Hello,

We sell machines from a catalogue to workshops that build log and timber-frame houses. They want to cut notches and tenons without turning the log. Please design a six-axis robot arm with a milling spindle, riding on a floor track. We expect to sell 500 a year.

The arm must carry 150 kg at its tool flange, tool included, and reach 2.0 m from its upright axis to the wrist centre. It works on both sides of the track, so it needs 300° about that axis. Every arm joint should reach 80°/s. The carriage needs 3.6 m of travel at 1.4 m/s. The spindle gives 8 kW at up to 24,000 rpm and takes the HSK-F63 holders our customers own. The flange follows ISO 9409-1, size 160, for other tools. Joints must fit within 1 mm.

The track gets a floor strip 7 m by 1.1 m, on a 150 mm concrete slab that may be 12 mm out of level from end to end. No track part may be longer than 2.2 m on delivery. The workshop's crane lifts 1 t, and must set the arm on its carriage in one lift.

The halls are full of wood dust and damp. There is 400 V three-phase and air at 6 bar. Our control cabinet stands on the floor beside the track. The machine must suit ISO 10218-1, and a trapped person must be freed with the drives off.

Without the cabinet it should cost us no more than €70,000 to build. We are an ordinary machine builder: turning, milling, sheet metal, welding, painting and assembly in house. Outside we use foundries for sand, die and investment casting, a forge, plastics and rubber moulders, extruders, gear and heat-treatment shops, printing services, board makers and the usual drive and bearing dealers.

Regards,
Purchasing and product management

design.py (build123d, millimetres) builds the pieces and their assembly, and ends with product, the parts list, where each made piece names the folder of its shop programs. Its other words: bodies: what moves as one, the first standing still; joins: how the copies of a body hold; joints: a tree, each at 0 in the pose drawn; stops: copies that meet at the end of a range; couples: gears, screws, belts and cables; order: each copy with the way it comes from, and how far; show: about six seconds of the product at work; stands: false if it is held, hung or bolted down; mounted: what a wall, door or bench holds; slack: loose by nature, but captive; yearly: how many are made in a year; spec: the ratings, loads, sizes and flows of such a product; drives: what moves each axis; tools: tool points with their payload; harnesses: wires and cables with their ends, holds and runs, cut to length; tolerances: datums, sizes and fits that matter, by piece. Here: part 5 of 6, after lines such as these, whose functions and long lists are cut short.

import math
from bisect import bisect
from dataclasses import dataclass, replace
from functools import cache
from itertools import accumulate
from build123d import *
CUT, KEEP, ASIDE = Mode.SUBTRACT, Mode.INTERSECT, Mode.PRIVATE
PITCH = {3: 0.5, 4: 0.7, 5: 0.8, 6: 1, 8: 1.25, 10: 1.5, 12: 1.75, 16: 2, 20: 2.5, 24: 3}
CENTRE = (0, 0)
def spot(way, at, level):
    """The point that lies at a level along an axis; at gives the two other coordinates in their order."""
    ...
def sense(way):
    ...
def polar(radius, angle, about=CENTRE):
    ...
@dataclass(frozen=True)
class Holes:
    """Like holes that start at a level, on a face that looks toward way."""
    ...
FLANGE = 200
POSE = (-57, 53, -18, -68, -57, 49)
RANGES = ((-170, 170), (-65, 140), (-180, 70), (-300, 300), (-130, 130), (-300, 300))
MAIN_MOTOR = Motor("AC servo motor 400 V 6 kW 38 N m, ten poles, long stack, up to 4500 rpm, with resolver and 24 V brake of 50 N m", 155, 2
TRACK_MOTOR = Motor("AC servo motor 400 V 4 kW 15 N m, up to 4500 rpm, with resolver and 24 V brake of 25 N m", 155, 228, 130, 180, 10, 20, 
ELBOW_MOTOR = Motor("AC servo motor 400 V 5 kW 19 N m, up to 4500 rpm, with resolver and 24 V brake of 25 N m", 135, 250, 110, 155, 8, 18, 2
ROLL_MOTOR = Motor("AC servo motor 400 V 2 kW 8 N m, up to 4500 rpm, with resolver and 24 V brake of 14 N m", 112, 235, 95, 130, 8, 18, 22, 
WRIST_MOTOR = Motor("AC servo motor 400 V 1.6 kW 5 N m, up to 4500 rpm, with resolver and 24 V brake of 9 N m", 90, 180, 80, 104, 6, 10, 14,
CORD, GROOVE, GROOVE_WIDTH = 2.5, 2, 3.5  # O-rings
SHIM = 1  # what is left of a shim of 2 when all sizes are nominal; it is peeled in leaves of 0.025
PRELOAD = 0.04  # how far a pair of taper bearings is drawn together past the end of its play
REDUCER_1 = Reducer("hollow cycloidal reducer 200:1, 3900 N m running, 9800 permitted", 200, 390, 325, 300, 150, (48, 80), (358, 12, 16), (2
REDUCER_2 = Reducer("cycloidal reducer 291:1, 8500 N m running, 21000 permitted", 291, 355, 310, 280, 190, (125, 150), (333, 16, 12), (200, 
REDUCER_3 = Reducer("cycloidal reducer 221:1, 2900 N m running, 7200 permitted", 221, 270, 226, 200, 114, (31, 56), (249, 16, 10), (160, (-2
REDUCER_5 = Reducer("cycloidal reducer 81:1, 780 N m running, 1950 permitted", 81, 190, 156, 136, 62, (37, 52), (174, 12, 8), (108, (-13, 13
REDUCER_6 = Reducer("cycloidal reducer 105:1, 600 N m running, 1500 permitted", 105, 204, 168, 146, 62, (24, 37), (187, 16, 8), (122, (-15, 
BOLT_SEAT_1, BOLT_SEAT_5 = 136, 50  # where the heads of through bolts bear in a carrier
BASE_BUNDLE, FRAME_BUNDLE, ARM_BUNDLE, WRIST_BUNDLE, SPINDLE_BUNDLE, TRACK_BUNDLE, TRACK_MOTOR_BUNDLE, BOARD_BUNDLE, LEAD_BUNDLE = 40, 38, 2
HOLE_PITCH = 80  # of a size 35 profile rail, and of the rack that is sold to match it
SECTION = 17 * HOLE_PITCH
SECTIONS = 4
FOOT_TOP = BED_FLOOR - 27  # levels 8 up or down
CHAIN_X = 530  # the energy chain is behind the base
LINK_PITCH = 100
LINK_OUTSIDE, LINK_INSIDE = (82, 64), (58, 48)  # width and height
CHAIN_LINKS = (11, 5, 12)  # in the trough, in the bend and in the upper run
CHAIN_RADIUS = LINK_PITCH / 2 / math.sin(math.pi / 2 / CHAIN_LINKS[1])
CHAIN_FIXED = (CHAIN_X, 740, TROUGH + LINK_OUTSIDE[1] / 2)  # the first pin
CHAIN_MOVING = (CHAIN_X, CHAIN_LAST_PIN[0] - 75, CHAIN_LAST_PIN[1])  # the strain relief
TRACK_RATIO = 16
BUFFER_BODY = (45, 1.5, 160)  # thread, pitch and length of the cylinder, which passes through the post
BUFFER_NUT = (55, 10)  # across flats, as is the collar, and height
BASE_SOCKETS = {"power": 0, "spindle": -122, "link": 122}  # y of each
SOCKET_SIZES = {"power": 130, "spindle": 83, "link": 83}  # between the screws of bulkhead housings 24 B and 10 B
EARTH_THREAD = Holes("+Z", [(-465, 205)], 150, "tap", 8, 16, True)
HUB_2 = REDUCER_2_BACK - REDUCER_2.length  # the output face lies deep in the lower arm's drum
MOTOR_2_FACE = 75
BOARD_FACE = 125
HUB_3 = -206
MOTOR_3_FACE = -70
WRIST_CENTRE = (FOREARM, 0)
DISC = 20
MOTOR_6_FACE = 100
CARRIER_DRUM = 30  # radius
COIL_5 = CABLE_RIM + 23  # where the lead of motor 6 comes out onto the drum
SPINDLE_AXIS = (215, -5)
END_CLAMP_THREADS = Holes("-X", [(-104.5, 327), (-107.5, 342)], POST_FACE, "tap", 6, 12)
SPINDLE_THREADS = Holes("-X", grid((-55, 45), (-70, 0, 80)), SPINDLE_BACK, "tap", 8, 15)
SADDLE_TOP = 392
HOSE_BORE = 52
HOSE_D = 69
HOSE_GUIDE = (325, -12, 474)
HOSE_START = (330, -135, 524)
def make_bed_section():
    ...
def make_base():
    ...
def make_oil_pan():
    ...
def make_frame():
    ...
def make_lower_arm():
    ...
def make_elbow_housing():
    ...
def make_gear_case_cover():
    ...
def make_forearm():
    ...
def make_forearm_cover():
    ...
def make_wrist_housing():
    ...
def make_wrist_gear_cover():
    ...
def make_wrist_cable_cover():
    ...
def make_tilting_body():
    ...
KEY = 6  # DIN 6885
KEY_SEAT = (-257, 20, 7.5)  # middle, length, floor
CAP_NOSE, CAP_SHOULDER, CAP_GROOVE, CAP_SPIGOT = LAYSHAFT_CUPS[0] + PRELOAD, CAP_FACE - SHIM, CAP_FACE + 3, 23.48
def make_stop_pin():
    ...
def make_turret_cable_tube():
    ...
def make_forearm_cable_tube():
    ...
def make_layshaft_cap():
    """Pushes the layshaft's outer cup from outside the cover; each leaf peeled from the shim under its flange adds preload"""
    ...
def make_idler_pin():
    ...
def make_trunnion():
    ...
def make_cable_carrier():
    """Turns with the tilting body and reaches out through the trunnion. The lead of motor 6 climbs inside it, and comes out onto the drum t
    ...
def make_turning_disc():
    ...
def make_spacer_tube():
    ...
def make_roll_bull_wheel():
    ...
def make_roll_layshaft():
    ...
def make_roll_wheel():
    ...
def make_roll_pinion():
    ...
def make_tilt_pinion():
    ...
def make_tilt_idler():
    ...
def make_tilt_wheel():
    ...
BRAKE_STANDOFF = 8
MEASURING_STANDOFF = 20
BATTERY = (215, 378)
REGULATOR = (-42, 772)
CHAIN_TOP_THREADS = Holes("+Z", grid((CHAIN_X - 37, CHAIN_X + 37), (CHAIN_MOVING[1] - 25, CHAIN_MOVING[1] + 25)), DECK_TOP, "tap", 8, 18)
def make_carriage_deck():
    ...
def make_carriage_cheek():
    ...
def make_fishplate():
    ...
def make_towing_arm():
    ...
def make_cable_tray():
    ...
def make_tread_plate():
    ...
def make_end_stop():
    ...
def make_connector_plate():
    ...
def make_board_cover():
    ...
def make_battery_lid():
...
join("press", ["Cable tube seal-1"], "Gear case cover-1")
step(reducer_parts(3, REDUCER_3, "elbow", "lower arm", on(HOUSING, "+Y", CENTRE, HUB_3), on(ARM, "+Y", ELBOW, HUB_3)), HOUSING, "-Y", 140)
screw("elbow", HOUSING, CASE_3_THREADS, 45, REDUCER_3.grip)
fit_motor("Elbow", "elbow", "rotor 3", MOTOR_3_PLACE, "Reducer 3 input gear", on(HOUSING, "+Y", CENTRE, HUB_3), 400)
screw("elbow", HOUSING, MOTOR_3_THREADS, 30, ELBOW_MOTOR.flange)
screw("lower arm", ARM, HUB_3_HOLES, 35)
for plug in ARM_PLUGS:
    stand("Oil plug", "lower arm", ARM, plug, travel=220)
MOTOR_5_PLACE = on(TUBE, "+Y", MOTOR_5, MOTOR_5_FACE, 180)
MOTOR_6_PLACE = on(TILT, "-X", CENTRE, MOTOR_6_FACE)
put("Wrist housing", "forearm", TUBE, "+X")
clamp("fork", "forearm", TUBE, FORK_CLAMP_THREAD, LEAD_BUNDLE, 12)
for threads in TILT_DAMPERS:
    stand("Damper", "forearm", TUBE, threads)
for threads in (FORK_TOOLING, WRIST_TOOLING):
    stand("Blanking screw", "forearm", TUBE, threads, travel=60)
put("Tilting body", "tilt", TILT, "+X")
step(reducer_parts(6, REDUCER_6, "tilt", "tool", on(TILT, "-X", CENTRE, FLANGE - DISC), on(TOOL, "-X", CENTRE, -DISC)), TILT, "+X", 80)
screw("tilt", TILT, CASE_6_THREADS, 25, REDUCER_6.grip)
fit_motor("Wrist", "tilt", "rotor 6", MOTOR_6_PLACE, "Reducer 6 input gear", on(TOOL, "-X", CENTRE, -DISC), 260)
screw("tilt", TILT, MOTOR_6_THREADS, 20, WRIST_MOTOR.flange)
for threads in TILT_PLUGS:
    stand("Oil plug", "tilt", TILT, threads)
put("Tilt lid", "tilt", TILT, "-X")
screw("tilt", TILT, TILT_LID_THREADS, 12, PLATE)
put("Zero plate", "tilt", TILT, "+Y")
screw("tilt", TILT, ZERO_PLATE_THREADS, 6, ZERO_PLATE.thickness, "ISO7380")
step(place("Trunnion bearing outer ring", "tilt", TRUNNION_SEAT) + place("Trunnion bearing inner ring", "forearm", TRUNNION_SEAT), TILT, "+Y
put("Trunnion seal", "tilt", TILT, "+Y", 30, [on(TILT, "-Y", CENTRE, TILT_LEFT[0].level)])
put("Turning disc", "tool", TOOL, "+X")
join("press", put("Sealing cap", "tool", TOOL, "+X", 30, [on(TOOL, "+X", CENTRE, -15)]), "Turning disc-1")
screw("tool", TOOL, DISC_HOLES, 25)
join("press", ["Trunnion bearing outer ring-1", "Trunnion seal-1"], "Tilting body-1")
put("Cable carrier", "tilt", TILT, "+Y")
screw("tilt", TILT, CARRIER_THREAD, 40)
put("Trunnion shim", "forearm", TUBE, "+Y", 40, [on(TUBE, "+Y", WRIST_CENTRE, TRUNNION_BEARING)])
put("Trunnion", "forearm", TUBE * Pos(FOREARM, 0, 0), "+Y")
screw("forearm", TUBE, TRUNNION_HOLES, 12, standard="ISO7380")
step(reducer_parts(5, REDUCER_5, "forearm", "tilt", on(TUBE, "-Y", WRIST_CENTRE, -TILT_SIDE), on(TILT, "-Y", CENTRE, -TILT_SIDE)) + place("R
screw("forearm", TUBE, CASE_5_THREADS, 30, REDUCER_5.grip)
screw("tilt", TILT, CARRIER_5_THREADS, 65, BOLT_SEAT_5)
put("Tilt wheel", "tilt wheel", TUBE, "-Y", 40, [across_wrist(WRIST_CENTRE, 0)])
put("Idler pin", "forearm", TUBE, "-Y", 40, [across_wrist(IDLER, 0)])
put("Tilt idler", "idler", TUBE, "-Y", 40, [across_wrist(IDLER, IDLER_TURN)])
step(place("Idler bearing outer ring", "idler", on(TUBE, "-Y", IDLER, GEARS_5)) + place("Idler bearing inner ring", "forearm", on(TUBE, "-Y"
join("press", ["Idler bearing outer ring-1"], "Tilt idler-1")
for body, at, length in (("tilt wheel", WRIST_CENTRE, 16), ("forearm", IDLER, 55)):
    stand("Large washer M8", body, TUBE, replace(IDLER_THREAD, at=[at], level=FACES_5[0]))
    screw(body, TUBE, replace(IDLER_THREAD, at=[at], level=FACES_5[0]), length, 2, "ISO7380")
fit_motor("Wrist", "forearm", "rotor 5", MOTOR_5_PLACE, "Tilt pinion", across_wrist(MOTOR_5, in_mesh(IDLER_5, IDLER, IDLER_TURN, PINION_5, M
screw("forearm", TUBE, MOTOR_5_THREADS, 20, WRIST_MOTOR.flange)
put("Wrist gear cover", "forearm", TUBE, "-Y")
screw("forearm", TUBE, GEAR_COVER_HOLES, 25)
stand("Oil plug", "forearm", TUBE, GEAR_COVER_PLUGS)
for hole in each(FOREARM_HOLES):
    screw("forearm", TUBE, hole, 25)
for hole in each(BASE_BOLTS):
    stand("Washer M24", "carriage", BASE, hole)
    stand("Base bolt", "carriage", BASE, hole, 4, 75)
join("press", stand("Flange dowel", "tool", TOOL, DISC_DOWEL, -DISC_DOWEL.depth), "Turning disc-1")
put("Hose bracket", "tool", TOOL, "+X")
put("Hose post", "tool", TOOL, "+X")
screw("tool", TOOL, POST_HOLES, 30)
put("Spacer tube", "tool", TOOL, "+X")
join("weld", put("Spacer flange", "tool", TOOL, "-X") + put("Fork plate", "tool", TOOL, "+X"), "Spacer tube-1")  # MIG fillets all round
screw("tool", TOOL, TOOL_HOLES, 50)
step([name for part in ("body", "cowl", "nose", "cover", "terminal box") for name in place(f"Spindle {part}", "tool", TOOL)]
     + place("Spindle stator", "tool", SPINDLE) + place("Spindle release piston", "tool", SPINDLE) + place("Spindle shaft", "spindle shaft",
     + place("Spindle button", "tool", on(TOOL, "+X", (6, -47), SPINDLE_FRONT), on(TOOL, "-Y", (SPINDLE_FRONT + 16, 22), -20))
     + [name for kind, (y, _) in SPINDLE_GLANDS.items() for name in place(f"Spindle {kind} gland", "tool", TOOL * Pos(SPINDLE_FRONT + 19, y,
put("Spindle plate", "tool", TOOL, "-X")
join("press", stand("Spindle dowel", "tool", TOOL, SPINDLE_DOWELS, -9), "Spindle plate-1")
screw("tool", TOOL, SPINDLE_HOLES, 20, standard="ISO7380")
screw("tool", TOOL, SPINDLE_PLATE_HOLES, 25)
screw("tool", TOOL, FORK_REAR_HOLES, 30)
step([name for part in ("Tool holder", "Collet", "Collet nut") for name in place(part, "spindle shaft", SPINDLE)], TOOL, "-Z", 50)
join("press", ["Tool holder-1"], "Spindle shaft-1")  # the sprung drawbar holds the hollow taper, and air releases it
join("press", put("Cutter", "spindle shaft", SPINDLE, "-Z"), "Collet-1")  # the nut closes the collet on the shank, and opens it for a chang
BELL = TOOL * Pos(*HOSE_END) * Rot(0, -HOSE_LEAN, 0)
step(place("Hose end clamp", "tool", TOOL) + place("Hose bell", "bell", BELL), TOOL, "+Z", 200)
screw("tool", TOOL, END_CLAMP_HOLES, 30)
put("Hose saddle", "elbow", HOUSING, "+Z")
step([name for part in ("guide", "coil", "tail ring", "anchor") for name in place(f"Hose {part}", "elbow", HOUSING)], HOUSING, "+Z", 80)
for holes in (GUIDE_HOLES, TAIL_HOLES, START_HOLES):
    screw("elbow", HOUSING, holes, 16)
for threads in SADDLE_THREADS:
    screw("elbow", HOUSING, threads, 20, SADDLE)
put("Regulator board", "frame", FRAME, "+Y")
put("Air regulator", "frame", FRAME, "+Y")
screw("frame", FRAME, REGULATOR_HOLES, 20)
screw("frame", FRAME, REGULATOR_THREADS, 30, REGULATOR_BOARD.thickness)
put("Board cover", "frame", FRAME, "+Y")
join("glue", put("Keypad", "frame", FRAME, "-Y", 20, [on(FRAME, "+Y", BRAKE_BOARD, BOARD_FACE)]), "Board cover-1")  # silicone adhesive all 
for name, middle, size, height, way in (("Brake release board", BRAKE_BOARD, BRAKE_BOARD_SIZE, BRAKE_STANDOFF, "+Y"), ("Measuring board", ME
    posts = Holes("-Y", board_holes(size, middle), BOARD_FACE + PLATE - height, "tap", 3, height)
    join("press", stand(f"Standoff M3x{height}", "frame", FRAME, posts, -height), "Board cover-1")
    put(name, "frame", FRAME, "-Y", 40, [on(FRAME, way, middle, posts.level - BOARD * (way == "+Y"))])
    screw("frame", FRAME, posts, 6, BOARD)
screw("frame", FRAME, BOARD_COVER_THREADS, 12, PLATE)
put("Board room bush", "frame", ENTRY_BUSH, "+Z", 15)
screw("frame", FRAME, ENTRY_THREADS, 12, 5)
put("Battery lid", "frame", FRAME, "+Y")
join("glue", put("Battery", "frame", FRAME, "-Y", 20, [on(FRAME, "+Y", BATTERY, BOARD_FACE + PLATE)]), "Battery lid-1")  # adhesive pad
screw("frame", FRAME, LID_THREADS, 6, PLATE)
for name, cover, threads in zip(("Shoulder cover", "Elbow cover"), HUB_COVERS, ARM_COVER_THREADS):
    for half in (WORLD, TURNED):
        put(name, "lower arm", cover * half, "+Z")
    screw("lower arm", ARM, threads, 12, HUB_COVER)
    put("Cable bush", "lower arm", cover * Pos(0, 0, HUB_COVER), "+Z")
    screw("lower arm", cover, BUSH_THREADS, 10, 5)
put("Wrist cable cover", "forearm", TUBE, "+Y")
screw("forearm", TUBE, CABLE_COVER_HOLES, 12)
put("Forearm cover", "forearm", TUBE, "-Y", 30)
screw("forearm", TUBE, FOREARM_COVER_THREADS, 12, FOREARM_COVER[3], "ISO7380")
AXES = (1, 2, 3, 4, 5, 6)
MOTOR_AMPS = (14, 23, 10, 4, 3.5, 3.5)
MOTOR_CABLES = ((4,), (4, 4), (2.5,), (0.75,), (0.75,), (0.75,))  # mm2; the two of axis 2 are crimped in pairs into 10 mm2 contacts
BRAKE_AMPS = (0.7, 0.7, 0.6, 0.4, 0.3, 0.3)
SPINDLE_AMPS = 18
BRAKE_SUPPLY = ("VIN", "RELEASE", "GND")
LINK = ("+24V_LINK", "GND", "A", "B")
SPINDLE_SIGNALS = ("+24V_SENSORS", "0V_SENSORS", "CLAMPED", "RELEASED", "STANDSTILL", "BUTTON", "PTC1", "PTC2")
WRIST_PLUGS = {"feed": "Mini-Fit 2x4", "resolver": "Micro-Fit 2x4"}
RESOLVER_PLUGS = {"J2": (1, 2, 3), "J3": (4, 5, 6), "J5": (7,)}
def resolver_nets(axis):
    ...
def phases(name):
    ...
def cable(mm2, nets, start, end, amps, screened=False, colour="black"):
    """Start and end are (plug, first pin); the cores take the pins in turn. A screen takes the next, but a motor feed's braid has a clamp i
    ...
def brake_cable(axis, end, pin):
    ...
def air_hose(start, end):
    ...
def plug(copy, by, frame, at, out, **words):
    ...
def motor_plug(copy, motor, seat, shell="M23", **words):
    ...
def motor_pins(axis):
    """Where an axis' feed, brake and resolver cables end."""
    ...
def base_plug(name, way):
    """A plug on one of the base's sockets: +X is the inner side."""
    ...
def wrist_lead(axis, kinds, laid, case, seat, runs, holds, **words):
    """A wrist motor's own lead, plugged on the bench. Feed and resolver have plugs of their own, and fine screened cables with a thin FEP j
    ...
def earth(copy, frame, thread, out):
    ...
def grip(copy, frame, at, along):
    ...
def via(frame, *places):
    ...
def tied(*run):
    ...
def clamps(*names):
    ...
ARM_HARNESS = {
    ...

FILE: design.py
    "cables": [
        *(cable(mm2, phases(k), ("power", 4 * k - 3), motor_pins(k)[0], amps / len(sizes), True) for k, sizes, amps in zip(AXES, MOTOR_CABLES, MOTOR_AMPS) for mm2 in sizes),
        *(brake_cable(k, *motor_pins(k)[1]) for k in AXES),
        *(cable(0.14, resolver_nets(k), (f"resolvers {ref}", 7 * n + 1), motor_pins(k)[2] if k in AXES else ("link", 6), 0.02, True) for ref, group in RESOLVER_PLUGS.items() for n, k in enumerate(group)),
        cable(0.75, BRAKE_SUPPLY, ("power", 25), ("supply", 1), sum(BRAKE_AMPS)),
        cable(0.25, LINK, ("link", 1), ("bus", 1), 0.1, True),
    ],
}

MOTOR_5_LEADS = [wrist_lead(5, [kind], "@motor 5", "Wrist motor case-2", MOTOR_5_PLACE, [
    tied(f"arm {kind}", 330, *via(TUBE, (665, 88, z - 24), (662, 52, z - 6), (625, 26, z), (560, 15, z), (520, 5, z - 24), (525, 0, z - 54)), f"motor {kind}")], {}) for kind, z in zip(WRIST_PLUGS, (72, 60))]

# The lead lies round the carrier's drum like a clock spring: 1.1 turns at one end of the range of axis 5, and 1.9 at the other.
LEAD_COIL = [spot("+Y", polar(35 + k, 45 - POSE[4] - 45 * k, WRIST_CENTRE), COIL_5 - 0.8 * k) for k in range(13)]
MOTOR_6_LEAD = wrist_lead(6, list(WRIST_PLUGS), "@motor 5", "Wrist motor case-1", MOTOR_6_PLACE, [
    *([f"arm {kind}", length, *via(TUBE, (698, 119, z)), "fork"] for kind, length, z in zip(WRIST_PLUGS, (156, 164), (-38, -26))),
    {"via": ["fork", 516, *via(TUBE, *LEAD_COIL[::-1]), "carrier"], "cover": "braid"},
    *(["carrier", 140, *via(TILT, (-19, 132, 26), (-27, 128, 7), (-18, 121, -12), (0, 107, -17), (7, 87, -8)), f"motor {kind}"] for kind in WRIST_PLUGS)],
    {**clamps("fork"), "carrier": {"tie": "Cable carrier-1", "at": point(TILT, 5.5, COIL_5, CARRIER_DRUM + LEAD_BUNDLE / 2), "along": direction(TILT, (0.97, 0, -0.24))}}, after="@tilting body")

BATTERY_LEAD = {
    "name": "Battery lead",
    "after": "@boards",
    "ends": {"pack": plug("Battery-1", "lead", FRAME, (BATTERY[0] - 26, BOARD_FACE - 7, BATTERY[1]), "-X"), "board": {"board": "Measuring board-1", "ref": "J4", "after": "Measuring board-1"}},
    "runs": [["pack", 105, *via(FRAME, (160, 116, 388), (142, 105, 394), (146, 84, 394)), "board"]],
    "wires": [["VBAT", "pack.1", "board.1", "AWG24 red", 0.01], ["GND", "pack.2", "board.2", "AWG24 black", 0.01]],
}

GLAND_X = SPINDLE_FRONT + 19
# The hose glides through its guide, and the sprung loop behind the elbow draws it back. It follows a wrist axis to both ends of its range only when the others
# stand at CLEAR_POSES, where it is least wound; on axis 5 its bracket then meets the wrist at 114. Two axes at a time work over -120 to 120 on axis 4,
# -60 to 75 on axis 5 and -90 to 135 on axis 6. At the edges of all these the hose bends on about 90, where a long life asks 137; with two axes near
# their ends at once it would kink, and the controller's zones must keep the wrist out of there.
CLEAR_POSES = {4: {6: 0}, 5: {4: -30, 6: 110}, 6: {4: 60, 5: -30}}
HOSE_LENGTH = 3150
HOSE_LOOP = [(0, -195, 560), (-600, -230, 620), (-740, -30, 590), (-600, 130, 510), (-120, 10, HOSE_GUIDE[2]), *((x, *HOSE_GUIDE[1:]) for x in (40, 220))]
DRESS_PACK = {
    "ends": {
        "socket": base_plug("spindle", "+X"),
        **{f"spindle {kind}": plug("Spindle terminal box-1", by, TOOL, (GLAND_X, y, top), "+Z", drawn=f"Spindle {kind} gland-1", fitted_in_place=True) for by, (kind, (y, top)) in zip(("M12 12", "M40 6"), SPINDLE_GLANDS.items())},
        "fan": plug("Spindle body-1", "M12 3", TOOL, (160, SPINDLE_AXIS[1] - 71, 185), "-Y", exit=direction(TOOL, "+Z"), fitted_in_place=True),
        **{kind: plug("Spindle cover-1", "fitting", TOOL, (SPINDLE_FRONT + 8, y, 196), "+Z") for kind, y in SPINDLE_AIR.items()},
        **{kind: plug("Air regulator-1", "fitting", FRAME, (REGULATOR[0] + 48 * sense(way), 70, REGULATOR[1]), way) for kind, way in (("mains air", "-X"), ("low air", "+X"))},
    },
    "holds": {**clamps("turret", "arm low", "arm high"), "anchor": grip("Hose anchor-1", HOUSING, HOSE_START, "+X"), "flange": grip("Hose bell-1", BELL, (0, 0, 0), "+X")},
    "runs": [
        ["socket", 190, "base"],
        ["riser", 195, *via(FRAME, (-8, -30, 462)), "turret"],
        ["turret", 495, *via(FRAME, (-60, -150, 500), (-130, -60, 700), (-135, 60, 772)), "mains air"],
        ["turret", 510, *via(FRAME, (-40, -150, 500), (-15, -50, 630), (25, 70, 660), (40, 70, 750)), "low air"],
        ["turret", 1260, *via(FRAME, (-25, -215, 435), (45, -270, 290), (90, -365, 215), (145, -465, 290), (235, -450, 520), (400, -385, 680)), "arm low"],
        tied("arm low", 532, "arm high"),
        ["arm high", 1250, *via(HOUSING, (110, -385, 0), (250, -290, 170), (420, -200, 300), (520, -150, 435), (460, -135, 520)), "anchor"],
        {"via": ["anchor", HOSE_LENGTH, *via(HOUSING, *HOSE_LOOP, HOSE_GUIDE, (430, -5, 455), (510, 0, 410), (590, 15, 410), (660, 60, 480), (713, 104, 545)), "flange"], "cover": f"conduit {HOSE_BORE}"},
        ["flange", 465, *via(TOOL, (150, 5, 395), (250, 5, 345), (305, 18, 250)), "spindle power"],
        ["flange", 495, *via(TOOL, (150, 18, 400), (265, 28, 345), (330, 27, 244), (322, 5, 185)), "spindle signal"],
        ["flange", 420, *via(TOOL, (125, -12, 396), (175, -60, 372), (165, -120, 300)), "fan"],
        *(["flange", 410, *via(TOOL, (160, y / 2 - 14, 395), (250, y - 14, 345), (296, y - 6, 270)), kind] for kind, y in SPINDLE_AIR.items()),
    ],
    "cables": [
        cable(6, phases("S"), ("socket", 1), ("spindle power", 1), SPINDLE_AMPS, True, "orange"),
        cable(0.25, SPINDLE_SIGNALS, ("socket", 5), ("spindle signal", 1), 0.1, True, "green"),
        cable(0.75, ("FAN_L", "FAN_N", "PE"), ("socket", 14), ("fan", 1), 0.3, colour="grey"),
        air_hose("socket", "release"), air_hose("socket", "mains air"), air_hose("low air", "purge"),
    ],
}

for part in ("ends", "holds"):  # the dress pack is laid up with the arm's harness
    ARM_HARNESS[part] |= DRESS_PACK[part]
for part in ("runs", "cables"):
    ARM_HARNESS[part] += DRESS_PACK[part]

EARTH_WIRE = "6 mm2 green-yellow flex"
BED_EARTH_LEAD = {
    "name": "Bed earth",
    "ends": {"cabinet": {"by": "open", "at": [420, 480, 8], "out": [0, -1, 0]}, "bed": earth(BED_EARTH_SCREW, EARTH_SECTION, BED_EARTH, "+Y")},
    "runs": [["cabinet", 400, [400, 330, 15], [345, 200, 62], "bed"]],
    "wires": [["PE", "cabinet.1", "bed.1", EARTH_WIRE]],
}

CHAIN_MOUTH = CHAIN_FIXED[1] - 80  # from here the cables go on to the cabinet
CHAIN_RUN = round(2 * (CHAIN_FIXED[1] + LINK_PITCH * CHAIN_LINKS[0]) - CHAIN_MOUTH - CHAIN_MOVING[1] + math.pi * CHAIN_RADIUS)
TRACK_CABLES = {
    "name": "Track",
    "ends": {
        "cabinet": {"by": "open", "at": [CHAIN_X, CHAIN_MOUTH, CHAIN_FIXED[2]], "out": [0, 1, 0]},
        **{name: base_plug(name, "-X") for name in BASE_SOCKETS},
        "motor": motor_plug("Track motor cover-1", TRACK_MOTOR, TRACK_MOTOR_PLACE),
        "base earth": earth(BASE_EARTH_SCREW, BASE, EARTH_THREAD, "-X"),
    },
    "holds": {**clamps("deck rear", "deck side"), "moving end": grip("Energy chain moving end-1", WORLD, CHAIN_MOVING, "+Y")},
    "runs": [
        {"via": ["cabinet", CHAIN_RUN, "moving end"], "chain": True},
        tied("moving end", 710, *via(WORLD, (CHAIN_X, 330, 362), (500, 215, 405), (420, 180, 480), (345, 260, 517)), "deck rear"),
        *(tied("deck rear", 720 - 1.5 * y, *via(WORLD, (335, 620, 490), (170 + y / 2, 760 - y / 2, 475), (y, 660, 462)), name) for name, y in BASE_SOCKETS.items()),  # short enough to hang above the end stop
        tied("deck rear", 770, *via(WORLD, (365, 520, 500), (450, 515, 460), (460, 400, 430), (390, 200, 415)), "deck side"),
        tied("deck side", 600, *via(WORLD, (390, -200, 412), (425, -400, 412), (432, -490, 425)), "motor"),
        tied("deck rear", 390, [325, 570, 530], [250, 600, 555], [208, 540, 556], "base earth"),
    ],
    "wires": [["PE", "cabinet.59", "base earth.1", EARTH_WIRE]],
    "cables": [
        *(cable(mm2, phases(k), ("cabinet", 4 * k - 3), ("power", 4 * k - 3), amps / len(sizes), True) for k, sizes, amps in zip(AXES, MOTOR_CABLES, MOTOR_AMPS) for mm2 in sizes),
        cable(0.75, BRAKE_SUPPLY, ("cabinet", 25), ("power", 25), sum(BRAKE_AMPS)),
        cable(0.25, LINK, ("cabinet", 28), ("link", 1), 0.1, True),
        cable(6, phases("S"), ("cabinet", 33), ("spindle", 1), SPINDLE_AMPS, True),
        cable(0.25, SPINDLE_SIGNALS, ("cabinet", 37), ("spindle", 5), 0.1, True, "grey"),
        cable(0.75, ("FAN_L", "FAN_N", "PE"), ("cabinet", 46), ("spindle", 14), 0.3, colour="grey"),
        air_hose("cabinet", "spindle"), air_hose("cabinet", "spindle"),
        cable(2.5, phases(7), ("cabinet", 49), ("motor", 1), 10, True),
        cable(0.34, ("BRAKE7", "GND"), ("cabinet", 53), ("motor", 5), 0.6),
        cable(0.14, resolver_nets(7), ("link", 6), ("motor", 7), 0.02, True, "grey"),
    ],
}

# ---------------------------------------------------------------- the product

WHITE, BLACK = "#d5d7d6 paint", "#17181a paint"


def made(folder, material, finish):
    return {"folder": folder, "material": material, "finish": finish}


def bought(name, material, finish, grams, *threads):
    return {"bought": name, "material": material, "finish": finish, "grams": round(grams, 1), **({"threads": [t for group in threads for t in group]} if threads else {})}


def tapped(holes):
    return [{"male": False, "d": holes.size, "pitch": holes.pitch, "from": list(spot(holes.way, at, holes.level)), "to": list(spot(holes.way, at, holes.level - sense(holes.way) * holes.depth))} for at in holes.at]


def stud(d, start, end, pitch=0):
    return [{"male": True, "d": d, "pitch": pitch or PITCH[d], "from": [0, 0, start], "to": [0, 0, end]}]


def motor_pieces(kind, motor):
    rotor = 0.76 * motor.rotor**2
    parts = {"case": ("aluminium", WHITE, 0.2), "cover": ("aluminium", WHITE, 0.05), "stator": ("steel", "copper", 0.59 - rotor), "rotor": ("steel", "ground steel", rotor),
             "brake": ("steel", "blackened steel", 0.14), "resolver": ("steel", "brass", 0.0198), "O-ring": ("rubber NBR", "black rubber", 0.0002)}
    return {f"{kind} motor {part}": bought(motor.name, material, finish, share * motor.grams) for part, (material, finish, share) in parts.items()}


def reducer_pieces(number, unit, *threads):
    parts = {"case": ("steel", WHITE, 0.23), "seal": ("rubber FKM", "black rubber", 0.001), "disc": ("steel", "ground steel", 0.08),
             "case O-ring": ("rubber NBR", "black rubber", 0.0001), "face O-ring": ("rubber NBR", "black rubber", 0.0001)}
    return {f"Reducer {number} carrier": bought(unit.name, "steel", "steel", 0.55 * unit.grams, *threads),
            **{f"Reducer {number} {part}": bought(unit.name, material, finish, share * unit.grams) for part, (material, finish, share) in parts.items()}}


def bearing_pieces(name, sold_as, grams):
    return {f"{name} {part}": bought(f"taper roller bearing {sold_as}", "bearing steel 100Cr6", "ground steel", share * grams) for part, share in (("cup", 0.35), ("cone", 0.65))}


RAIL = f"profile rail and carriage 35, flanged, {SECTIONS * SECTION} long, holes every {HOLE_PITCH}, 49.5 kN"
RACK_SET = f"helical rack and pinion set, module 4, 30 teeth, {SECTIONS * SECTION} long, holes every {HOLE_PITCH}"
GEARBOX = f"planetary gearbox {TRACK_RATIO}:1, 600 N m, with pinion guard"
CHAIN = f"energy chain R160, {LINK_INSIDE[0]} x {LINK_INSIDE[1]} inside, {sum(CHAIN_LINKS)} links of {LINK_PITCH}, self-supporting over 2.5 m with 3 kg/m, with end brackets"
LUBRICATOR = "automatic single-point lubricator 120 cm3 with felt applicator, M12x1.5"
RETRACTOR = f"loop retraction kit for robot hose {HOSE_D}: anchor, gliding guide, coil and tail ring"
HOSE_JOINT = f"ball-jointed axis 6 clamp for robot hose {HOSE_D}"
ROUTER = "fan-cooled router spindle motor 380 V 8 kW 24000 rpm with HSK-F63 drawbar and thermistor"
HOLDER = "collet chuck HSK-F63 ER32"
IRON, GEAR_STEEL, MILD, SHEET_ALLOY, CAST_ALLOY = "ductile iron", "case-hardening steel 16MnCr5", "mild steel S235", "aluminium 5052-H32", "aluminium A356"
GREY_IRON, C45, S355, BAR_ALLOY, ACETAL = "cast iron", "steel C45", "structural steel S355", "aluminium 6061-T6", "acetal (POM)"

PIECES = {
    "Bed section": made("bed_section", GREY_IRON, BLACK),
    "Fishplate": made("fishplate", MILD, BLACK),
    "Guide trough": made("guide_trough", MILD, BLACK),
    "Towing arm": made("towing_arm", MILD, BLACK),
    "End stop": made("end_stop", S355, BLACK),
    "Carriage deck": made("carriage_deck", MILD, "#2b2a2d paint"),
    "Carriage cheek": made("carriage_cheek", MILD, BLACK),
    "Cable tray": made("cable_tray", ACETAL, "black plastic"),
    "Tread plate": made("tread_plate", SHEET_ALLOY, "aluminium"),
    "Base": made("base", IRON, WHITE),
    "Connector plate": made("connector_plate", MILD, WHITE),
    "Frame": made("frame", IRON, WHITE),
    "Stop pin": made("stop_pin", S355, WHITE),
    "Turret cable tube": made("turret_cable_tube", BAR_ALLOY, "aluminium"),
    "Oil pan": made("oil_pan", CAST_ALLOY, "aluminium"),
    "Board cover": made("board_cover", MILD, WHITE),
    "Battery lid": made("battery_lid", MILD, WHITE),
    "Keypad": made("keypad", "silicone", "black rubber"),
    "Brake release board": made("brake_release_board", "FR4", "black plastic"),
    "Measuring board": made("measuring_board", "FR4", "green plastic"),
    "Regulator board": made("regulator_board", "plywood", "plywood"),
    "Lower arm": made("lower_arm", IRON, WHITE),
    "Shoulder cover": made("shoulder_cover", SHEET_ALLOY, WHITE),
    "Elbow cover": made("elbow_cover", SHEET_ALLOY, WHITE),
    "Elbow housing": made("elbow_housing", IRON, WHITE),
    "Gear case cover": made("gear_case_cover", CAST_ALLOY, WHITE),
    "Forearm": made("forearm", IRON, WHITE),
    "Forearm cover": made("forearm_cover", SHEET_ALLOY, BLACK),
    "Forearm cable tube": made("forearm_cable_tube", C45, "steel"),
    "Roll pinion": made("roll_pinion", GEAR_STEEL, "ground steel"),
    "Roll wheel": made("roll_wheel", GEAR_STEEL, "ground steel"),
    "Roll layshaft": made("roll_layshaft", GEAR_STEEL, "ground steel"),
    "Layshaft cap": made("layshaft_cap", C45, WHITE),
    "Roll bull wheel": made("roll_bull_wheel", GEAR_STEEL, "ground steel"),
    "Wrist housing": made("wrist_housing", IRON, WHITE),
    "Wrist gear cover": made("wrist_gear_cover", CAST_ALLOY, WHITE),
    "Wrist cable cover": made("wrist_cable_cover", CAST_ALLOY, WHITE),
    "Tilt pinion": made("tilt_pinion", GEAR_STEEL, "ground steel"),
    "Tilt idler": made("tilt_idler", GEAR_STEEL, "ground steel"),
    "Tilt wheel": made("tilt_wheel", GEAR_STEEL, "ground steel"),
    "Idler pin": made("idler_pin", C45, "steel"),
    "Trunnion": made("trunnion", C45, "steel"),
    "Tilting body": made("tilting_body", IRON, WHITE),
    "Tilt lid": made("tilt_lid", MILD, WHITE),
    "Zero plate": made("zero_plate", SHEET_ALLOY, "aluminium"),
    "Cable carrier": made("cable_carrier", "PA12", "black plastic"),
    "Turning disc": made("turning_disc", C45, "blackened steel"),
    "Hose bracket": made("hose_bracket", MILD, BLACK),
    "Hose post": made("hose_post", MILD, BLACK),
    "Hose saddle": made("hose_saddle", MILD, BLACK),
    "Fitting bracket": made("fitting_bracket", MILD, WHITE),

    "Spacer flange": made("spacer_flange", MILD, "steel"),
    "Spacer tube": made("spacer_tube", MILD, "steel"),
    "Fork plate": made("fork_plate", MILD, "steel"),
    "Spindle plate": made("spindle_plate", MILD, "blackened steel"),
    **motor_pieces("Track", TRACK_MOTOR), **motor_pieces("Main", MAIN_MOTOR), **motor_pieces("Elbow", ELBOW_MOTOR), **motor_pieces("Roll", ROLL_MOTOR), **motor_pieces("Wrist", WRIST_MOTOR),
    **reducer_pieces(1, REDUCER_1), **reducer_pieces(5, REDUCER_5),
    **{name: piece for number, unit in ((2, REDUCER_2), (3, REDUCER_3), (6, REDUCER_6)) for name, piece in reducer_pieces(number, unit, tapped(carrier_threads(unit))).items()},
    **{f"Reducer {number} input gear": bought(unit.name, "steel", "ground steel", share * unit.grams) for number, unit, share in ((1, REDUCER_1, 0.012), (2, REDUCER_2, 0.02), (3, REDUCER_3, 0.02), (6, REDUCER_6, 0.01))},
    "Reducer 1 centre gear": bought(REDUCER_1.name, "steel", "ground steel", 0.05 * REDUCER_1.grams),
    "Reducer 5 input shaft": bought(REDUCER_5.name, "steel", "ground steel", 330, tapped(INPUT_5_THREAD)),
    **bearing_pieces("Front forearm bearing", "32930, 150 x 210 x 38", 3900),
    **bearing_pieces("Rear forearm bearing", "32924, 120 x 165 x 29", 1800),
    **bearing_pieces("Layshaft bearing", "30204, 20 x 47 x 15.25", 120),
    **{f"Trunnion bearing {part} ring": bought("deep groove ball bearing 61916-2RS, 80 x 110 x 16, sealed and greased for life", "bearing steel 100Cr6", "ground steel", grams) for part, grams in (("outer", 280), ("inner", 120))},
    "Idler bearing outer ring": {"bought": "BEARING 6204"},
    "Idler bearing inner ring": {"bought": "BEARING 6204"},
    "Forearm seal": bought("cassette shaft seal 190 x 220 x 15, FKM", "rubber FKM", "black rubber", 260),
    "Cable tube seal": bought("rotary shaft seal 65 x 85 x 10, FKM", "rubber FKM", "black rubber", 40),
    "Oil pan seal": bought("rotary shaft seal 85 x 110 x 12, FKM", "rubber FKM", "black rubber", 70),
    "Trunnion seal": bought("rotary shaft seal 90 x 110 x 8, FKM", "rubber FKM", "black rubber", 45),
    "Key": bought(f"parallel key DIN 6885 A {KEY} x {KEY} x {KEY_SEAT[1]}", "steel", "steel", 5),
    "Oil plug": bought("short screw plug M12x1.5 with sealing ring", "steel", WHITE, 12, stud(12, 0, -9, 1.5)),
    "Drain cock": bought("oil drain cock M12x1.5 with hose tail", "plastic", "#16233f plastic", 60, stud(12, 0, -11, 1.5)),
    "Arm damper": bought("polyurethane stop damper 36 x 36 x 25 on a steel tab", "plastic", "#d5d7d6 plastic", 75),
    "Damper": bought("polyurethane damper 24 x 12, M8 stud", "rubber", "#d5d7d6 plastic", 15, stud(8, 0, -12)),
    "Rail": bought(RAIL, "bearing steel", "ground steel", 34000),
    "Ball block": bought(RAIL, "bearing steel", "ground steel", 1560, tapped(BLOCK_THREADS)),
    "Rack": bought(RACK_SET, "steel", "blackened steel", 62000),
    "Rack pinion": bought(RACK_SET, "steel", "blackened steel", 3500),
    "Track gearbox": bought(GEARBOX, "cast iron", WHITE, 14000, tapped(GEARBOX_THREADS), tapped(GEARBOX_FOOT_THREADS), tapped(LUBRICATOR_PORT)),
    "Rack lubricator": bought(LUBRICATOR, "plastic", "light grey plastic", 190, stud(12, 0, -12, 1.5)),
    "Rack lubricator felt": bought(LUBRICATOR, "felt", "felt", 1),
    "Track gearbox output": bought(GEARBOX, "steel", "ground steel", 5000),
    "Track gearbox input": bought(GEARBOX, "steel", "ground steel", 450),
    "Levelling foot": bought("hollow levelling screw M24x1.5, bore 13, with foot 64", "steel", "blackened steel", 720, stud(24, FOOT_TOP, 20, 1.5)),
    "Floor anchor": bought("wedge anchor M12 x 300 with nut and thick washer", "steel", "zinc steel", 300),
    "Track buffer": bought("hydraulic safety buffer M45x1.5 with collar, stroke 70, 2000 J at 36 kN", "steel", "blackened steel", 1700, stud(BUFFER_BODY[0], 0, -BUFFER_BODY[2], BUFFER_BODY[1])),
    "Buffer nut": bought("thin lock nut M45x1.5, 55 across flats", "steel", "blackened steel", 80, tapped(Holes("+Z", [CENTRE], BUFFER_NUT[1], "tap", BUFFER_BODY[0], BUFFER_NUT[1], fine=BUFFER_BODY[1]))),
    "Energy chain": bought(CHAIN, "plastic", "black plastic", 150 * sum(CHAIN_LINKS)),
    "Energy chain fixed end": bought(CHAIN, "steel", BLACK, 210, tapped(CHAIN_SIDE_THREADS[0])),
    "Energy chain moving end": bought(CHAIN, "aluminium", BLACK, 1300, tapped(CHAIN_TOP_THREADS)),
    "Power socket": bought("heavy-duty panel socket, size 24 B, with six modules, 500 V", "aluminium", "grey paint", 380),
    "Base socket": bought("heavy-duty panel socket, size 10 B, with modular insert, 500 V", "aluminium", "grey paint", 220),
    "Cable bush": bought("split cable clamping bush with flange", "plastic", "black plastic", 110),
    "Board room bush": bought("split cable clamping bush with flange and sealing insert", "plastic", "black plastic", 110),
    "Battery": bought("lithium backup battery pack 3.6 V 5 Ah with fuse and lead", "plastic", "blue plastic", 40),
    "Air regulator": bought("air filter regulator G1/4 with gauge, 10 bar", "aluminium", "black plastic", 520, tapped(REGULATOR_OWN_THREADS)),
    **{f"Hose {part}": bought(RETRACTOR, "plastic", "black plastic", grams, tapped(tapped_over(holes, SADDLE_TOP))) for part, grams, holes in (("guide", 850, GUIDE_HOLES), ("tail ring", 190, TAIL_HOLES), ("anchor", 560, START_HOLES))},
    "Hose coil": bought(RETRACTOR, "spring steel", "blackened steel", 520),
    "Hose end clamp": bought(HOSE_JOINT, "plastic", "black plastic", 380, tapped(END_CLAMP_THREADS)),
    "Hose bell": bought(HOSE_JOINT, "plastic", "black plastic", 560),
    "Bulkhead fitting": bought("bulkhead air fitting M12x1.5 with cap", "brass", "chrome", 60, stud(12, 0, -14, 1.5)),
    "Spindle body": bought(ROUTER, "aluminium", "#c9cbcb paint", 8500, tapped(SPINDLE_THREADS)),
    "Spindle cowl": bought(ROUTER, "aluminium", BLACK, 1200),
    "Spindle nose": bought(ROUTER, "steel", BLACK, 4500),
    "Spindle cover": bought(ROUTER, "aluminium", BLACK, 120),
    "Spindle terminal box": bought(ROUTER, "plastic", "black plastic", 280),
    "Spindle stator": bought(ROUTER, "steel", "copper", 8500),
    "Spindle release piston": bought(ROUTER, "aluminium", "aluminium", 1400),
    "Spindle shaft": bought(ROUTER, "steel", "ground steel", 6500),
    "Spindle button": bought(ROUTER, "plastic", "#0f8a5a plastic", 3),
    "Spindle signal gland": bought(ROUTER, "plastic", "light grey plastic", 8),
    "Spindle power gland": bought(ROUTER, "plastic", "light grey plastic", 15),
    "Tool holder": bought(HOLDER, "steel", "ground steel", 800),
    "Collet": bought(HOLDER, "spring steel", "ground steel", 140),
    "Collet nut": bought(HOLDER, "steel", "blackened steel", 250),
    "Cutter": bought("carbide-tipped V-point router cutter, shank 12", "steel", "steel", 68),
    "Guide pin": {"bought": "ISO2338 16x50"},
    "Diamond pin": bought("hardened and ground diamond locating pin 16 x 50, shank r6", "steel", "ground steel", 62),
    "Gearbox dowel": {"bought": "ISO2338 10x50"},
    "Cover dowel": {"bought": "ISO2338 6x20"},
    "Flange dowel": {"bought": "ISO2338 12x40"},
    "Spindle dowel": {"bought": "ISO2338 8x30"},
    "Sealing cap": bought("sealing cap 32 x 7, NBR on steel", "rubber NBR", "black rubber", 8),
    "Forearm shim": bought("peelable shim ring 120 x 138, 2 thick as sold, peeled to fit", "steel", "steel", 29),
    "Layshaft shim": bought("peelable cap shim 48 x 78 with four holes, 2 thick as sold, peeled to fit", "steel", "steel", 22),
    "Layshaft cap O-ring": bought("O-ring 43 x 2.5, NBR", "rubber NBR", "black rubber", 0.9),
    "Trunnion shim": bought("peelable shim ring 80 x 88, 2 thick as sold, peeled to fit", "steel", "steel", 8),
    "Blanking screw": {"bought": "ISO4026 M12x12"},
    "Base bolt": bought("socket head cap screw M24 x 70, class 8.8", "steel", "zinc steel", 400, stud(24, 0, -70)),
    "Washer M6": {"bought": "ISO7089 M6"},
    "Washer M16": {"bought": "ISO7089 M16"},
    "Washer M24": {"bought": "ISO7089 M24"},
    "Large washer M8": bought("large washer ISO 7093 M8", "steel", "zinc steel", 6),
    **{f"Standoff M3x{height}": bought(f"self-clinching spacer M3, {height} long, for a 4.2 hole", "steel", "zinc steel", height / 15, tapped(Holes("+Z", [CENTRE], height, "tap", 3, height))) for height in (BRAKE_STANDOFF, MEASURING_STANDOFF)},
    **{name: bought(f"rubber-lined cable clamp {d} on M8 stud {height}", "steel", "blackened steel", 1.5 * d + 0.8 * height, stud(8, 0, -10)) for name, (d, height) in CLAMPS.items()},
    **STANDARD,
}


def hinge(name, fixed, moving, frame, way, at=CENTRE, level=0, number=0):
    span = {"range": [end - POSE[number - 1] for end in RANGES[number - 1]]} if number else {}
    if number in CLEAR_POSES:
        span["after"] = {f"axis {k}": angle - POSE[k - 1] for k, angle in CLEAR_POSES[number].items()}
    return {"name": name, "type": "hinge", "on": fixed, "moves": moving, "at": point(frame, *spot(way, at, level)), "axis": direction(frame, way), **span}


def couple(follows, drive, ratio, follower, driver, unit=False):
    return {"follows": follows, "drive": drive, "ratio": ratio, "between": [f"{follower}-1", f"{driver}-1"], **({"unit": True} if unit else {})}


def servo(joint, kind, copy, rated, peak, speed):
    return {"joint": joint, "by": [f"{kind} motor stator-{copy}", f"{kind} motor rotor-{copy}"], "rated": rated, "peak": peak, "speed": speed, "brake": True}


def stroke(seconds, track, turns, revolutions):
    return {"move": {"track": track, **{f"axis {k}": turn for k, turn in zip(AXES, turns)}, "spindle": 360 * revolutions}, "seconds": seconds}


def copies(piece, shape):
    return [where * shape for where in PLACES[piece]]


if __name__ == "__main__":
    assembly = Compound(children=[
        *copies("Bed section", make_bed_section()),  # Bed section
        *copies("Fishplate", make_fishplate()),  # Fishplate
        *copies("Guide trough", make_guide_trough()),  # Guide trough
        *copies("Towing arm", make_towing_arm()),  # Towing arm
        *copies("End stop", make_end_stop()),  # End stop
        *copies("Carriage deck", make_carriage_deck()),  # Carriage deck
        *copies("Carriage cheek", make_carriage_cheek()),  # Carriage cheek
        *copies("Cable tray", make_cable_tray()),  # Cable tray
        *copies("Tread plate", make_tread_plate()),  # Tread plate
        *copies("Base", make_base()),  # Base
        *copies("Connector plate", make_connector_plate()),  # Connector plate
        *copies("Frame", make_frame()),  # Frame
        *copies("Stop pin", make_stop_pin()),  # Stop pin
        *copies("Turret cable tube", make_turret_cable_tube()),  # Turret cable tube
        *copies("Oil pan", make_oil_pan()),  # Oil pan
        *copies("Board cover", make_board_cover()),  # Board cover
        *copies("Battery lid", make_battery_lid()),  # Battery lid
        *copies("Keypad", make_keypad()),  # Keypad
        *copies("Brake release board", make_brake_release_board()),  # Brake release board
        *copies("Measuring board", make_measuring_board()),  # Measuring board
        *copies("Regulator board", make_regulator_board()),  # Regulator board
        *copies("Lower arm", make_lower_arm()),  # Lower arm
        *copies("Shoulder cover", make_shoulder_cover()),  # Shoulder cover
        *copies("Elbow cover", make_elbow_cover()),  # Elbow cover
        *copies("Elbow housing", make_elbow_housing()),  # Elbow housing
        *copies("Gear case cover", make_gear_case_cover()),  # Gear case cover
        *copies("Forearm", make_forearm()),  # Forearm
        *copies("Forearm cover", make_forearm_cover()),  # Forearm cover

        *copies("Forearm cable tube", make_forearm_cable_tube()),  # Forearm cable tube
        *copies("Roll pinion", make_roll_pinion()),  # Roll pinion
        *copies("Roll wheel", make_roll_wheel()),  # Roll wheel
        *copies("Roll layshaft", make_roll_layshaft()),  # Roll layshaft
        *copies("Layshaft cap", make_layshaft_cap()),  # Layshaft cap
        *copies("Roll bull wheel", make_roll_bull_wheel()),  # Roll bull wheel
        *copies("Wrist housing", make_wrist_housing()),  # Wrist housing
        *copies("Wrist gear cover", make_wrist_gear_cover()),  # Wrist gear cover
        *copies("Wrist cable cover", make_wrist_cable_cover()),  # Wrist cable cover
        *copies("Tilt pinion", make_tilt_pinion()),  # Tilt pinion
        *copies("Tilt idler", make_tilt_idler()),  # Tilt idler
        *copies("Tilt wheel", make_tilt_wheel()),  # Tilt wheel
        *copies("Idler pin", make_idler_pin()),  # Idler pin
        *copies("Trunnion", make_trunnion()),  # Trunnion
        *copies("Tilting body", make_tilting_body()),  # Tilting body
        *copies("Tilt lid", make_tilt_lid()),  # Tilt lid
        *copies("Zero plate", make_zero_plate()),  # Zero plate
        *copies("Cable carrier", make_cable_carrier()),  # Cable carrier
        *copies("Turning disc", make_turning_disc()),  # Turning disc
        *copies("Hose bracket", make_hose_bracket()),  # Hose bracket
        *copies("Hose post", make_hose_post()),  # Hose post
        *copies("Hose saddle", make_hose_saddle()),  # Hose saddle
        *copies("Fitting bracket", make_fitting_bracket()),  # Fitting bracket
        *copies("Spacer flange", make_spacer_flange()),  # Spacer flange
        *copies("Spacer tube", make_spacer_tube()),  # Spacer tube
        *copies("Fork plate", make_fork_plate()),  # Fork plate
        *copies("Spindle plate", make_spindle_plate()),  # Spindle plate
        *copies("Track motor case", motor_case(TRACK_MOTOR)),  # Track motor case
        *copies("Track motor cover", motor_cover(TRACK_MOTOR)),  # Track motor cover
        *copies("Track motor stator", motor_stator(TRACK_MOTOR)),  # Track motor stator
        *copies("Track motor rotor", motor_rotor(TRACK_MOTOR)),  # Track motor rotor
        *copies("Track motor brake", motor_brake(TRACK_MOTOR)),  # Track motor brake
        *copies("Track motor resolver", motor_resolver(TRACK_MOTOR)),  # Track motor resolver
        *copies("Track motor O-ring", motor_o_ring(TRACK_MOTOR)),  # Track motor O-ring
        *copies("Main motor case", motor_case(MAIN_MOTOR)),  # Main motor case
        *copies("Main motor cover", motor_cover(MAIN_MOTOR)),  # Main motor cover
        *copies("Main motor stator", motor_stator(MAIN_MOTOR)),  # Main motor stator
        *copies("Main motor rotor", motor_rotor(MAIN_MOTOR)),  # Main motor rotor
        *copies("Main motor brake", motor_brake(MAIN_MOTOR)),  # Main motor brake
        *copies("Main motor resolver", motor_resolver(MAIN_MOTOR)),  # Main motor resolver
        *copies("Main motor O-ring", motor_o_ring(MAIN_MOTOR)),  # Main motor O-ring
        *copies("Elbow motor case", motor_case(ELBOW_MOTOR)),  # Elbow motor case
        *copies("Elbow motor cover", motor_cover(ELBOW_MOTOR)),  # Elbow motor cover
        *copies("Elbow motor stator", motor_stator(ELBOW_MOTOR)),  # Elbow motor stator
        *copies("Elbow motor rotor", motor_rotor(ELBOW_MOTOR)),  # Elbow motor rotor
        *copies("Elbow motor brake", motor_brake(ELBOW_MOTOR)),  # Elbow motor brake
        *copies("Elbow motor resolver", motor_resolver(ELBOW_MOTOR)),  # Elbow motor resolver
        *copies("Elbow motor O-ring", motor_o_ring(ELBOW_MOTOR)),  # Elbow motor O-ring
        *copies("Roll motor case", motor_case(ROLL_MOTOR)),  # Roll motor case
        *copies("Roll motor cover", motor_cover(ROLL_MOTOR)),  # Roll motor cover
        *copies("Roll motor stator", motor_stator(ROLL_MOTOR)),  # Roll motor stator
        *copies("Roll motor rotor", motor_rotor(ROLL_MOTOR)),  # Roll motor rotor
        *copies("Roll motor brake", motor_brake(ROLL_MOTOR)),  # Roll motor brake
        *copies("Roll motor resolver", motor_resolver(ROLL_MOTOR)),  # Roll motor resolver
        *copies("Roll motor O-ring", motor_o_ring(ROLL_MOTOR)),  # Roll motor O-ring
        *copies("Wrist motor case", motor_case(WRIST_MOTOR)),  # Wrist motor case
        *copies("Wrist motor cover", motor_cover(WRIST_MOTOR)),  # Wrist motor cover
        *copies("Wrist motor stator", motor_stator(WRIST_MOTOR)),  # Wrist motor stator
        *copies("Wrist motor rotor", motor_rotor(WRIST_MOTOR)),  # Wrist motor rotor
        *copies("Wrist motor brake", motor_brake(WRIST_MOTOR)),  # Wrist motor brake
        *copies("Wrist motor resolver", motor_resolver(WRIST_MOTOR)),  # Wrist motor resolver
        *copies("Wrist motor O-ring", motor_o_ring(WRIST_MOTOR)),  # Wrist motor O-ring
        *copies("Reducer 1 carrier", reducer_carrier(REDUCER_1, BOLT_SEAT_1)),  # Reducer 1 carrier
        *copies("Reducer 1 case", reducer_case(REDUCER_1)),  # Reducer 1 case
        *copies("Reducer 1 seal", reducer_seal(REDUCER_1)),  # Reducer 1 seal
        *copies("Reducer 1 disc", reducer_disc(REDUCER_1)),  # Reducer 1 disc
        *copies("Reducer 1 case O-ring", reducer_case_o_ring(REDUCER_1)),  # Reducer 1 case O-ring
        *copies("Reducer 1 face O-ring", reducer_face_o_ring(REDUCER_1)),  # Reducer 1 face O-ring
        *copies("Reducer 5 carrier", reducer_carrier(REDUCER_5, BOLT_SEAT_5)),  # Reducer 5 carrier
        *copies("Reducer 5 case", reducer_case(REDUCER_5)),  # Reducer 5 case
        *copies("Reducer 5 seal", reducer_seal(REDUCER_5)),  # Reducer 5 seal
        *copies("Reducer 5 disc", reducer_disc(REDUCER_5)),  # Reducer 5 disc
        *copies("Reducer 5 case O-ring", reducer_case_o_ring(REDUCER_5)),  # Reducer 5 case O-ring
        *copies("Reducer 5 face O-ring", reducer_face_o_ring(REDUCER_5)),  # Reducer 5 face O-ring
        *copies("Reducer 2 carrier", reducer_carrier(REDUCER_2)),  # Reducer 2 carrier
        *copies("Reducer 2 case", reducer_case(REDUCER_2)),  # Reducer 2 case
        *copies("Reducer 2 seal", reducer_seal(REDUCER_2)),  # Reducer 2 seal
        *copies("Reducer 2 disc", reducer_disc(REDUCER_2)),  # Reducer 2 disc
        *copies("Reducer 2 case O-ring", reducer_case_o_ring(REDUCER_2)),  # Reducer 2 case O-ring
        *copies("Reducer 2 face O-ring", reducer_face_o_ring(REDUCER_2)),  # Reducer 2 face O-ring
        *copies("Reducer 3 carrier", reducer_carrier(REDUCER_3)),  # Reducer 3 carrier
        *copies("Reducer 3 case", reducer_case(REDUCER_3)),  # Reducer 3 case
        *copies("Reducer 3 seal", reducer_seal(REDUCER_3)),  # Reducer 3 seal
        *copies("Reducer 3 disc", reducer_disc(REDUCER_3)),  # Reducer 3 disc
        *copies("Reducer 3 case O-ring", reducer_case_o_ring(REDUCER_3)),  # Reducer 3 case O-ring
        *copies("Reducer 3 face O-ring", reducer_face_o_ring(REDUCER_3)),  # Reducer 3 face O-ring
        *copies("Reducer 6 carrier", reducer_carrier(REDUCER_6)),  # Reducer 6 carrier
        *copies("Reducer 6 case", reducer_case(REDUCER_6)),  # Reducer 6 case
        *copies("Reducer 6 seal", reducer_seal(REDUCER_6)),  # Reducer 6 seal
        *copies("Reducer 6 disc", reducer_disc(REDUCER_6)),  # Reducer 6 disc
        *copies("Reducer 6 case O-ring", reducer_case_o_ring(REDUCER_6)),  # Reducer 6 case O-ring
        *copies("Reducer 6 face O-ring", reducer_face_o_ring(REDUCER_6)),  # Reducer 6 face O-ring
        *copies("Reducer 1 input gear", turret_pinion()),  # Reducer 1 input gear
        *copies("Reducer 2 input gear", input_gear(REDUCER_2, MAIN_MOTOR, MOTOR_2_FACE - HUB_2)),  # Reducer 2 input gear
        *copies("Reducer 3 input gear", input_gear(REDUCER_3, ELBOW_MOTOR, MOTOR_3_FACE - HUB_3)),  # Reducer 3 input gear
        *copies("Reducer 6 input gear", input_gear(REDUCER_6, WRIST_MOTOR, FLANGE - DISC - MOTOR_6_FACE)),  # Reducer 6 input gear
        *copies("Reducer 1 centre gear", centre_gear()),  # Reducer 1 centre gear
        *copies("Reducer 5 input shaft", tilt_input_shaft()),  # Reducer 5 input shaft
        *copies("Front forearm bearing cup", bearing_cup(150, 210, 38)),  # Front forearm bearing cup
        *copies("Front forearm bearing cone", bearing_cone(150, 210, 38)),  # Front forearm bearing cone
        *copies("Rear forearm bearing cup", bearing_cup(120, 165, 29)),  # Rear forearm bearing cup
        *copies("Rear forearm bearing cone", bearing_cone(120, 165, 29)),  # Rear forearm bearing cone
        *copies("Layshaft bearing cup", bearing_cup(20, 47, 15.25)),  # Layshaft bearing cup
        *copies("Layshaft bearing cone", bearing_cone(20, 47, 15.25)),  # Layshaft bearing cone
        *copies("Trunnion bearing outer ring", ball_race(91, 110, 16, 95, 9.5, Mode.ADD)),  # Trunnion bearing outer ring
        *copies("Trunnion bearing inner ring", ball_race(80, 90.96, 16, 95, 9.6, CUT)),  # Trunnion bearing inner ring
        *copies("Idler bearing outer ring", ring(28.63, 47, 14)),  # Idler bearing outer ring
        *copies("Idler bearing inner ring", ring(20, 28.6, 14)),  # Idler bearing inner ring
        *copies("Forearm seal", shaft_seal(190, 220, 15)),  # Forearm seal
        *copies("Cable tube seal", shaft_seal(65, 85, 10)),  # Cable tube seal
        *copies("Oil pan seal", shaft_seal(84.6, 110.3, 12)),  # Oil pan seal
        *copies("Trunnion seal", shaft_seal(89.6, 110.3, 8)),  # Trunnion seal
        *copies("Key", parallel_key()),  # Key
        *copies("Oil plug", oil_plug()),  # Oil plug
        *copies("Drain cock", drain_cock()),  # Drain cock
        *copies("Arm damper", arm_damper()),  # Arm damper
        *copies("Damper", buffer(24, 12, 8)),  # Damper
        *copies("Rail", profile_rail()),  # Rail
        *copies("Ball block", ball_block()),  # Ball block
        *copies("Rack", rack()),  # Rack
        *copies("Rack pinion", rack_pinion()),  # Rack pinion
        *copies("Track gearbox", track_gearbox()),  # Track gearbox
        *copies("Track gearbox output", track_gearbox_output()),  # Track gearbox output
        *copies("Track gearbox input", track_gearbox_input()),  # Track gearbox input
        *copies("Levelling foot", levelling_foot()),  # Levelling foot
        *copies("Floor anchor", floor_anchor()),  # Floor anchor
        *copies("Track buffer", track_buffer()),  # Track buffer
        *copies("Buffer nut", buffer_nut()),  # Buffer nut
        *copies("Energy chain fixed end", chain_fixed_end()),  # Energy chain fixed end
        *copies("Energy chain moving end", chain_moving_end()),  # Energy chain moving end
        *copies("Energy chain", energy_chain()),  # Energy chain
        *copies("Rack lubricator", rack_lubricator()),  # Rack lubricator
        *copies("Rack lubricator felt", lubricator_felt()),  # Rack lubricator felt
        *copies("Power socket", panel_socket(SOCKET_SIZES["power"])),  # Power socket
        *copies("Base socket", panel_socket(SOCKET_SIZES["link"])),  # Base socket
        *copies("Cable bush", cable_bush(ARM_BUNDLE)),  # Cable bush
        *copies("Board room bush", cable_bush(BOARD_BUNDLE)),  # Board room bush
        *copies("Battery", battery()),  # Battery
        *copies("Air regulator", air_regulator()),  # Air regulator
        *copies("Hose guide", hose_guide()),  # Hose guide
        *copies("Hose anchor", hose_anchor()),  # Hose anchor
        *copies("Hose coil", hose_coil()),  # Hose coil
        *copies("Hose tail ring", hose_tail_ring()),  # Hose tail ring
        *copies("Hose bell", hose_bell()),  # Hose bell
        *copies("Bulkhead fitting", bulkhead_fitting()),  # Bulkhead fitting
        *copies("Hose end clamp", hose_end_clamp()),  # Hose end clamp
        *copies("Spindle body", spindle_body()),  # Spindle body
        *copies("Spindle cowl", spindle_cowl()),  # Spindle cowl
        *copies("Spindle nose", spindle_nose()),  # Spindle nose
        *copies("Spindle cover", spindle_cover()),  # Spindle cover
        *copies("Spindle terminal box", spindle_terminal_box()),  # Spindle terminal box
        *copies("Spindle stator", spindle_stator()),  # Spindle stator
        *copies("Spindle release piston", spindle_piston()),  # Spindle release piston
        *copies("Spindle shaft", spindle_shaft()),  # Spindle shaft
        *copies("Spindle button", ring(0, 18, 4)),  # Spindle button
        *copies("Spindle signal gland", spindle_gland(22, 20)),  # Spindle signal gland
        *copies("Spindle power gland", spindle_gland(30, 28)),  # Spindle power gland
        *copies("Tool holder", tool_holder()),  # Tool holder
        *copies("Collet", collet()),  # Collet
        *copies("Collet nut", collet_nut()),  # Collet nut
        *copies("Cutter", cutter()),  # Cutter
        *copies("Guide pin", dowel(16, 50)),  # Guide pin
        *copies("Diamond pin", diamond_pin(16, 50)),  # Diamond pin
        *copies("Gearbox dowel", dowel(10, 50)),  # Gearbox dowel
        *copies("Cover dowel", dowel(6, 20)),  # Cover dowel
        *copies("Flange dowel", dowel(12, 40)),  # Flange dowel
        *copies("Spindle dowel", dowel(8, 30)),  # Spindle dowel
        *copies("Sealing cap", sealing_cap(32, 7)),  # Sealing cap
        *copies("Forearm shim", ring(120.2, 138, SHIM + PRELOAD)),  # Forearm shim
        *copies("Layshaft shim", cap_shim()),  # Layshaft shim
        *copies("Layshaft cap O-ring", o_ring(CAP_SPIGOT - GROOVE + CORD / 2, GROOVE_WIDTH / 2)),  # Layshaft cap O-ring
        *copies("Trunnion shim", ring(80.2, 88, SHIM)),  # Trunnion shim
        *copies("Blanking screw", set_screw(12, 12)),  # Blanking screw
        *copies("Washer M6", ring(6.4, 12, 1.6)),  # Washer M6
        *copies("Washer M16", ring(17, 30, 3)),  # Washer M16
        *copies("Washer M24", ring(25, 44, 4)),  # Washer M24
        *copies("Large washer M8", ring(8.4, 24, 2)),  # Large washer M8
        *copies("Standoff M3x8", ring(3, 4.24, 8)),  # Standoff M3x8
        *copies("Standoff M3x20", ring(3, 4.24, 20)),  # Standoff M3x20
        *copies("Cable clamp 42x105", stud_clamp(*CLAMPS["Cable clamp 42x105"])),  # Cable clamp 42x105
        *copies("Cable clamp 40x48", stud_clamp(*CLAMPS["Cable clamp 40x48"])),  # Cable clamp 40x48
        *copies("Cable clamp 22x32", stud_clamp(*CLAMPS["Cable clamp 22x32"])),  # Cable clamp 22x32
        *copies("Cable clamp 22x90", stud_clamp(*CLAMPS["Cable clamp 22x90"])),  # Cable clamp 22x90
        *copies("Cable clamp 17x32", stud_clamp(*CLAMPS["Cable clamp 17x32"])),  # Cable clamp 17x32
        *copies("Screw M8x30", cap_screw(8, 30)),  # Screw M8x30
        *copies("Screw M10x40", cap_screw(10, 40)),  # Screw M10x40
        *copies("Screw M10x35", cap_screw(10, 35)),  # Screw M10x35
        *copies("Screw M12x35", cap_screw(12, 35)),  # Screw M12x35
        *copies("Button screw M6x16", button_screw(6, 16)),  # Button screw M6x16
        *copies("Screw M8x12", cap_screw(8, 12)),  # Screw M8x12
        *copies("Screw M6x12", cap_screw(6, 12)),  # Screw M6x12
        *copies("Screw M4x8", cap_screw(4, 8)),  # Screw M4x8
        *copies("Screw M16x60", cap_screw(16, 60)),  # Screw M16x60
        *copies("Screw M16x70", cap_screw(16, 70)),  # Screw M16x70
        *copies("Screw M16x160", cap_screw(16, 160)),  # Screw M16x160
        *copies("Screw M6x20", cap_screw(6, 20)),  # Screw M6x20
        *copies("Screw M12x45", cap_screw(12, 45)),  # Screw M12x45
        *copies("Screw M12x50", cap_screw(12, 50)),  # Screw M12x50
        *copies("Screw M16x50", cap_screw(16, 50)),  # Screw M16x50
        *copies("Screw M10x45", cap_screw(10, 45)),  # Screw M10x45
        *copies("Screw M8x25", cap_screw(8, 25)),  # Screw M8x25
        *copies("Screw M5x12", cap_screw(5, 12)),  # Screw M5x12
        *copies("Screw M10x65", cap_screw(10, 65)),  # Screw M10x65
        *copies("Button screw M8x16", button_screw(8, 16)),  # Button screw M8x16
        *copies("Button screw M8x55", button_screw(8, 55)),  # Button screw M8x55
        *copies("Screw M6x25", cap_screw(6, 25)),  # Screw M6x25
        *copies("Base bolt", cap_screw(24, 70)),  # Base bolt
        *copies("Button screw M8x20", button_screw(8, 20)),  # Button screw M8x20
        *copies("Screw M10x30", cap_screw(10, 30)),  # Screw M10x30
        *copies("Screw M8x16", cap_screw(8, 16)),  # Screw M8x16
        *copies("Screw M12x20", cap_screw(12, 20)),  # Screw M12x20
        *copies("Screw M3x6", cap_screw(3, 6)),  # Screw M3x6
        *copies("Screw M4x10", cap_screw(4, 10)),  # Screw M4x10
        *copies("Screw M12x40", cap_screw(12, 40)),  # Screw M12x40
        *copies("Cable clamp 15x32", stud_clamp(*CLAMPS["Cable clamp 15x32"])),  # Cable clamp 15x32
        *copies("Screw M10x20", cap_screw(10, 20)),  # Screw M10x20
        *copies("Screw M10x16", cap_screw(10, 16)),  # Screw M10x16
        *copies("Screw M6x8", cap_screw(6, 8)),  # Screw M6x8
        *copies("Cable clamp 17x80", stud_clamp(*CLAMPS["Cable clamp 17x80"])),  # Cable clamp 17x80
        *copies("Cable clamp 8x12", stud_clamp(*CLAMPS["Cable clamp 8x12"])),  # Cable clamp 8x12
        *copies("Screw M4x12", cap_screw(4, 12)),  # Screw M4x12
        *copies("Button screw M6x12", button_screw(6, 12)),  # Button screw M6x12
        *copies("Screw M6x40", cap_screw(6, 40)),  # Screw M6x40
        *copies("Cable clamp 38x60", stud_clamp(*CLAMPS["Cable clamp 38x60"])),  # Cable clamp 38x60
        *copies("Button screw M4x6", button_screw(4, 6)),  # Button screw M4x6
        *copies("Cable clamp 26x30", stud_clamp(*CLAMPS["Cable clamp 26x30"])),  # Cable clamp 26x30
        *copies("Cable clamp 26x50", stud_clamp(*CLAMPS["Cable clamp 26x50"])),  # Cable clamp 26x50
        *copies("Screw M6x30", cap_screw(6, 30)),  # Screw M6x30
    ])

product = {
    "name": "Six-axis milling robot on a floor track",
    "yearly": 500,
    "pieces": PIECES,

    "bodies": BODIES,
    "joins": JOINS,
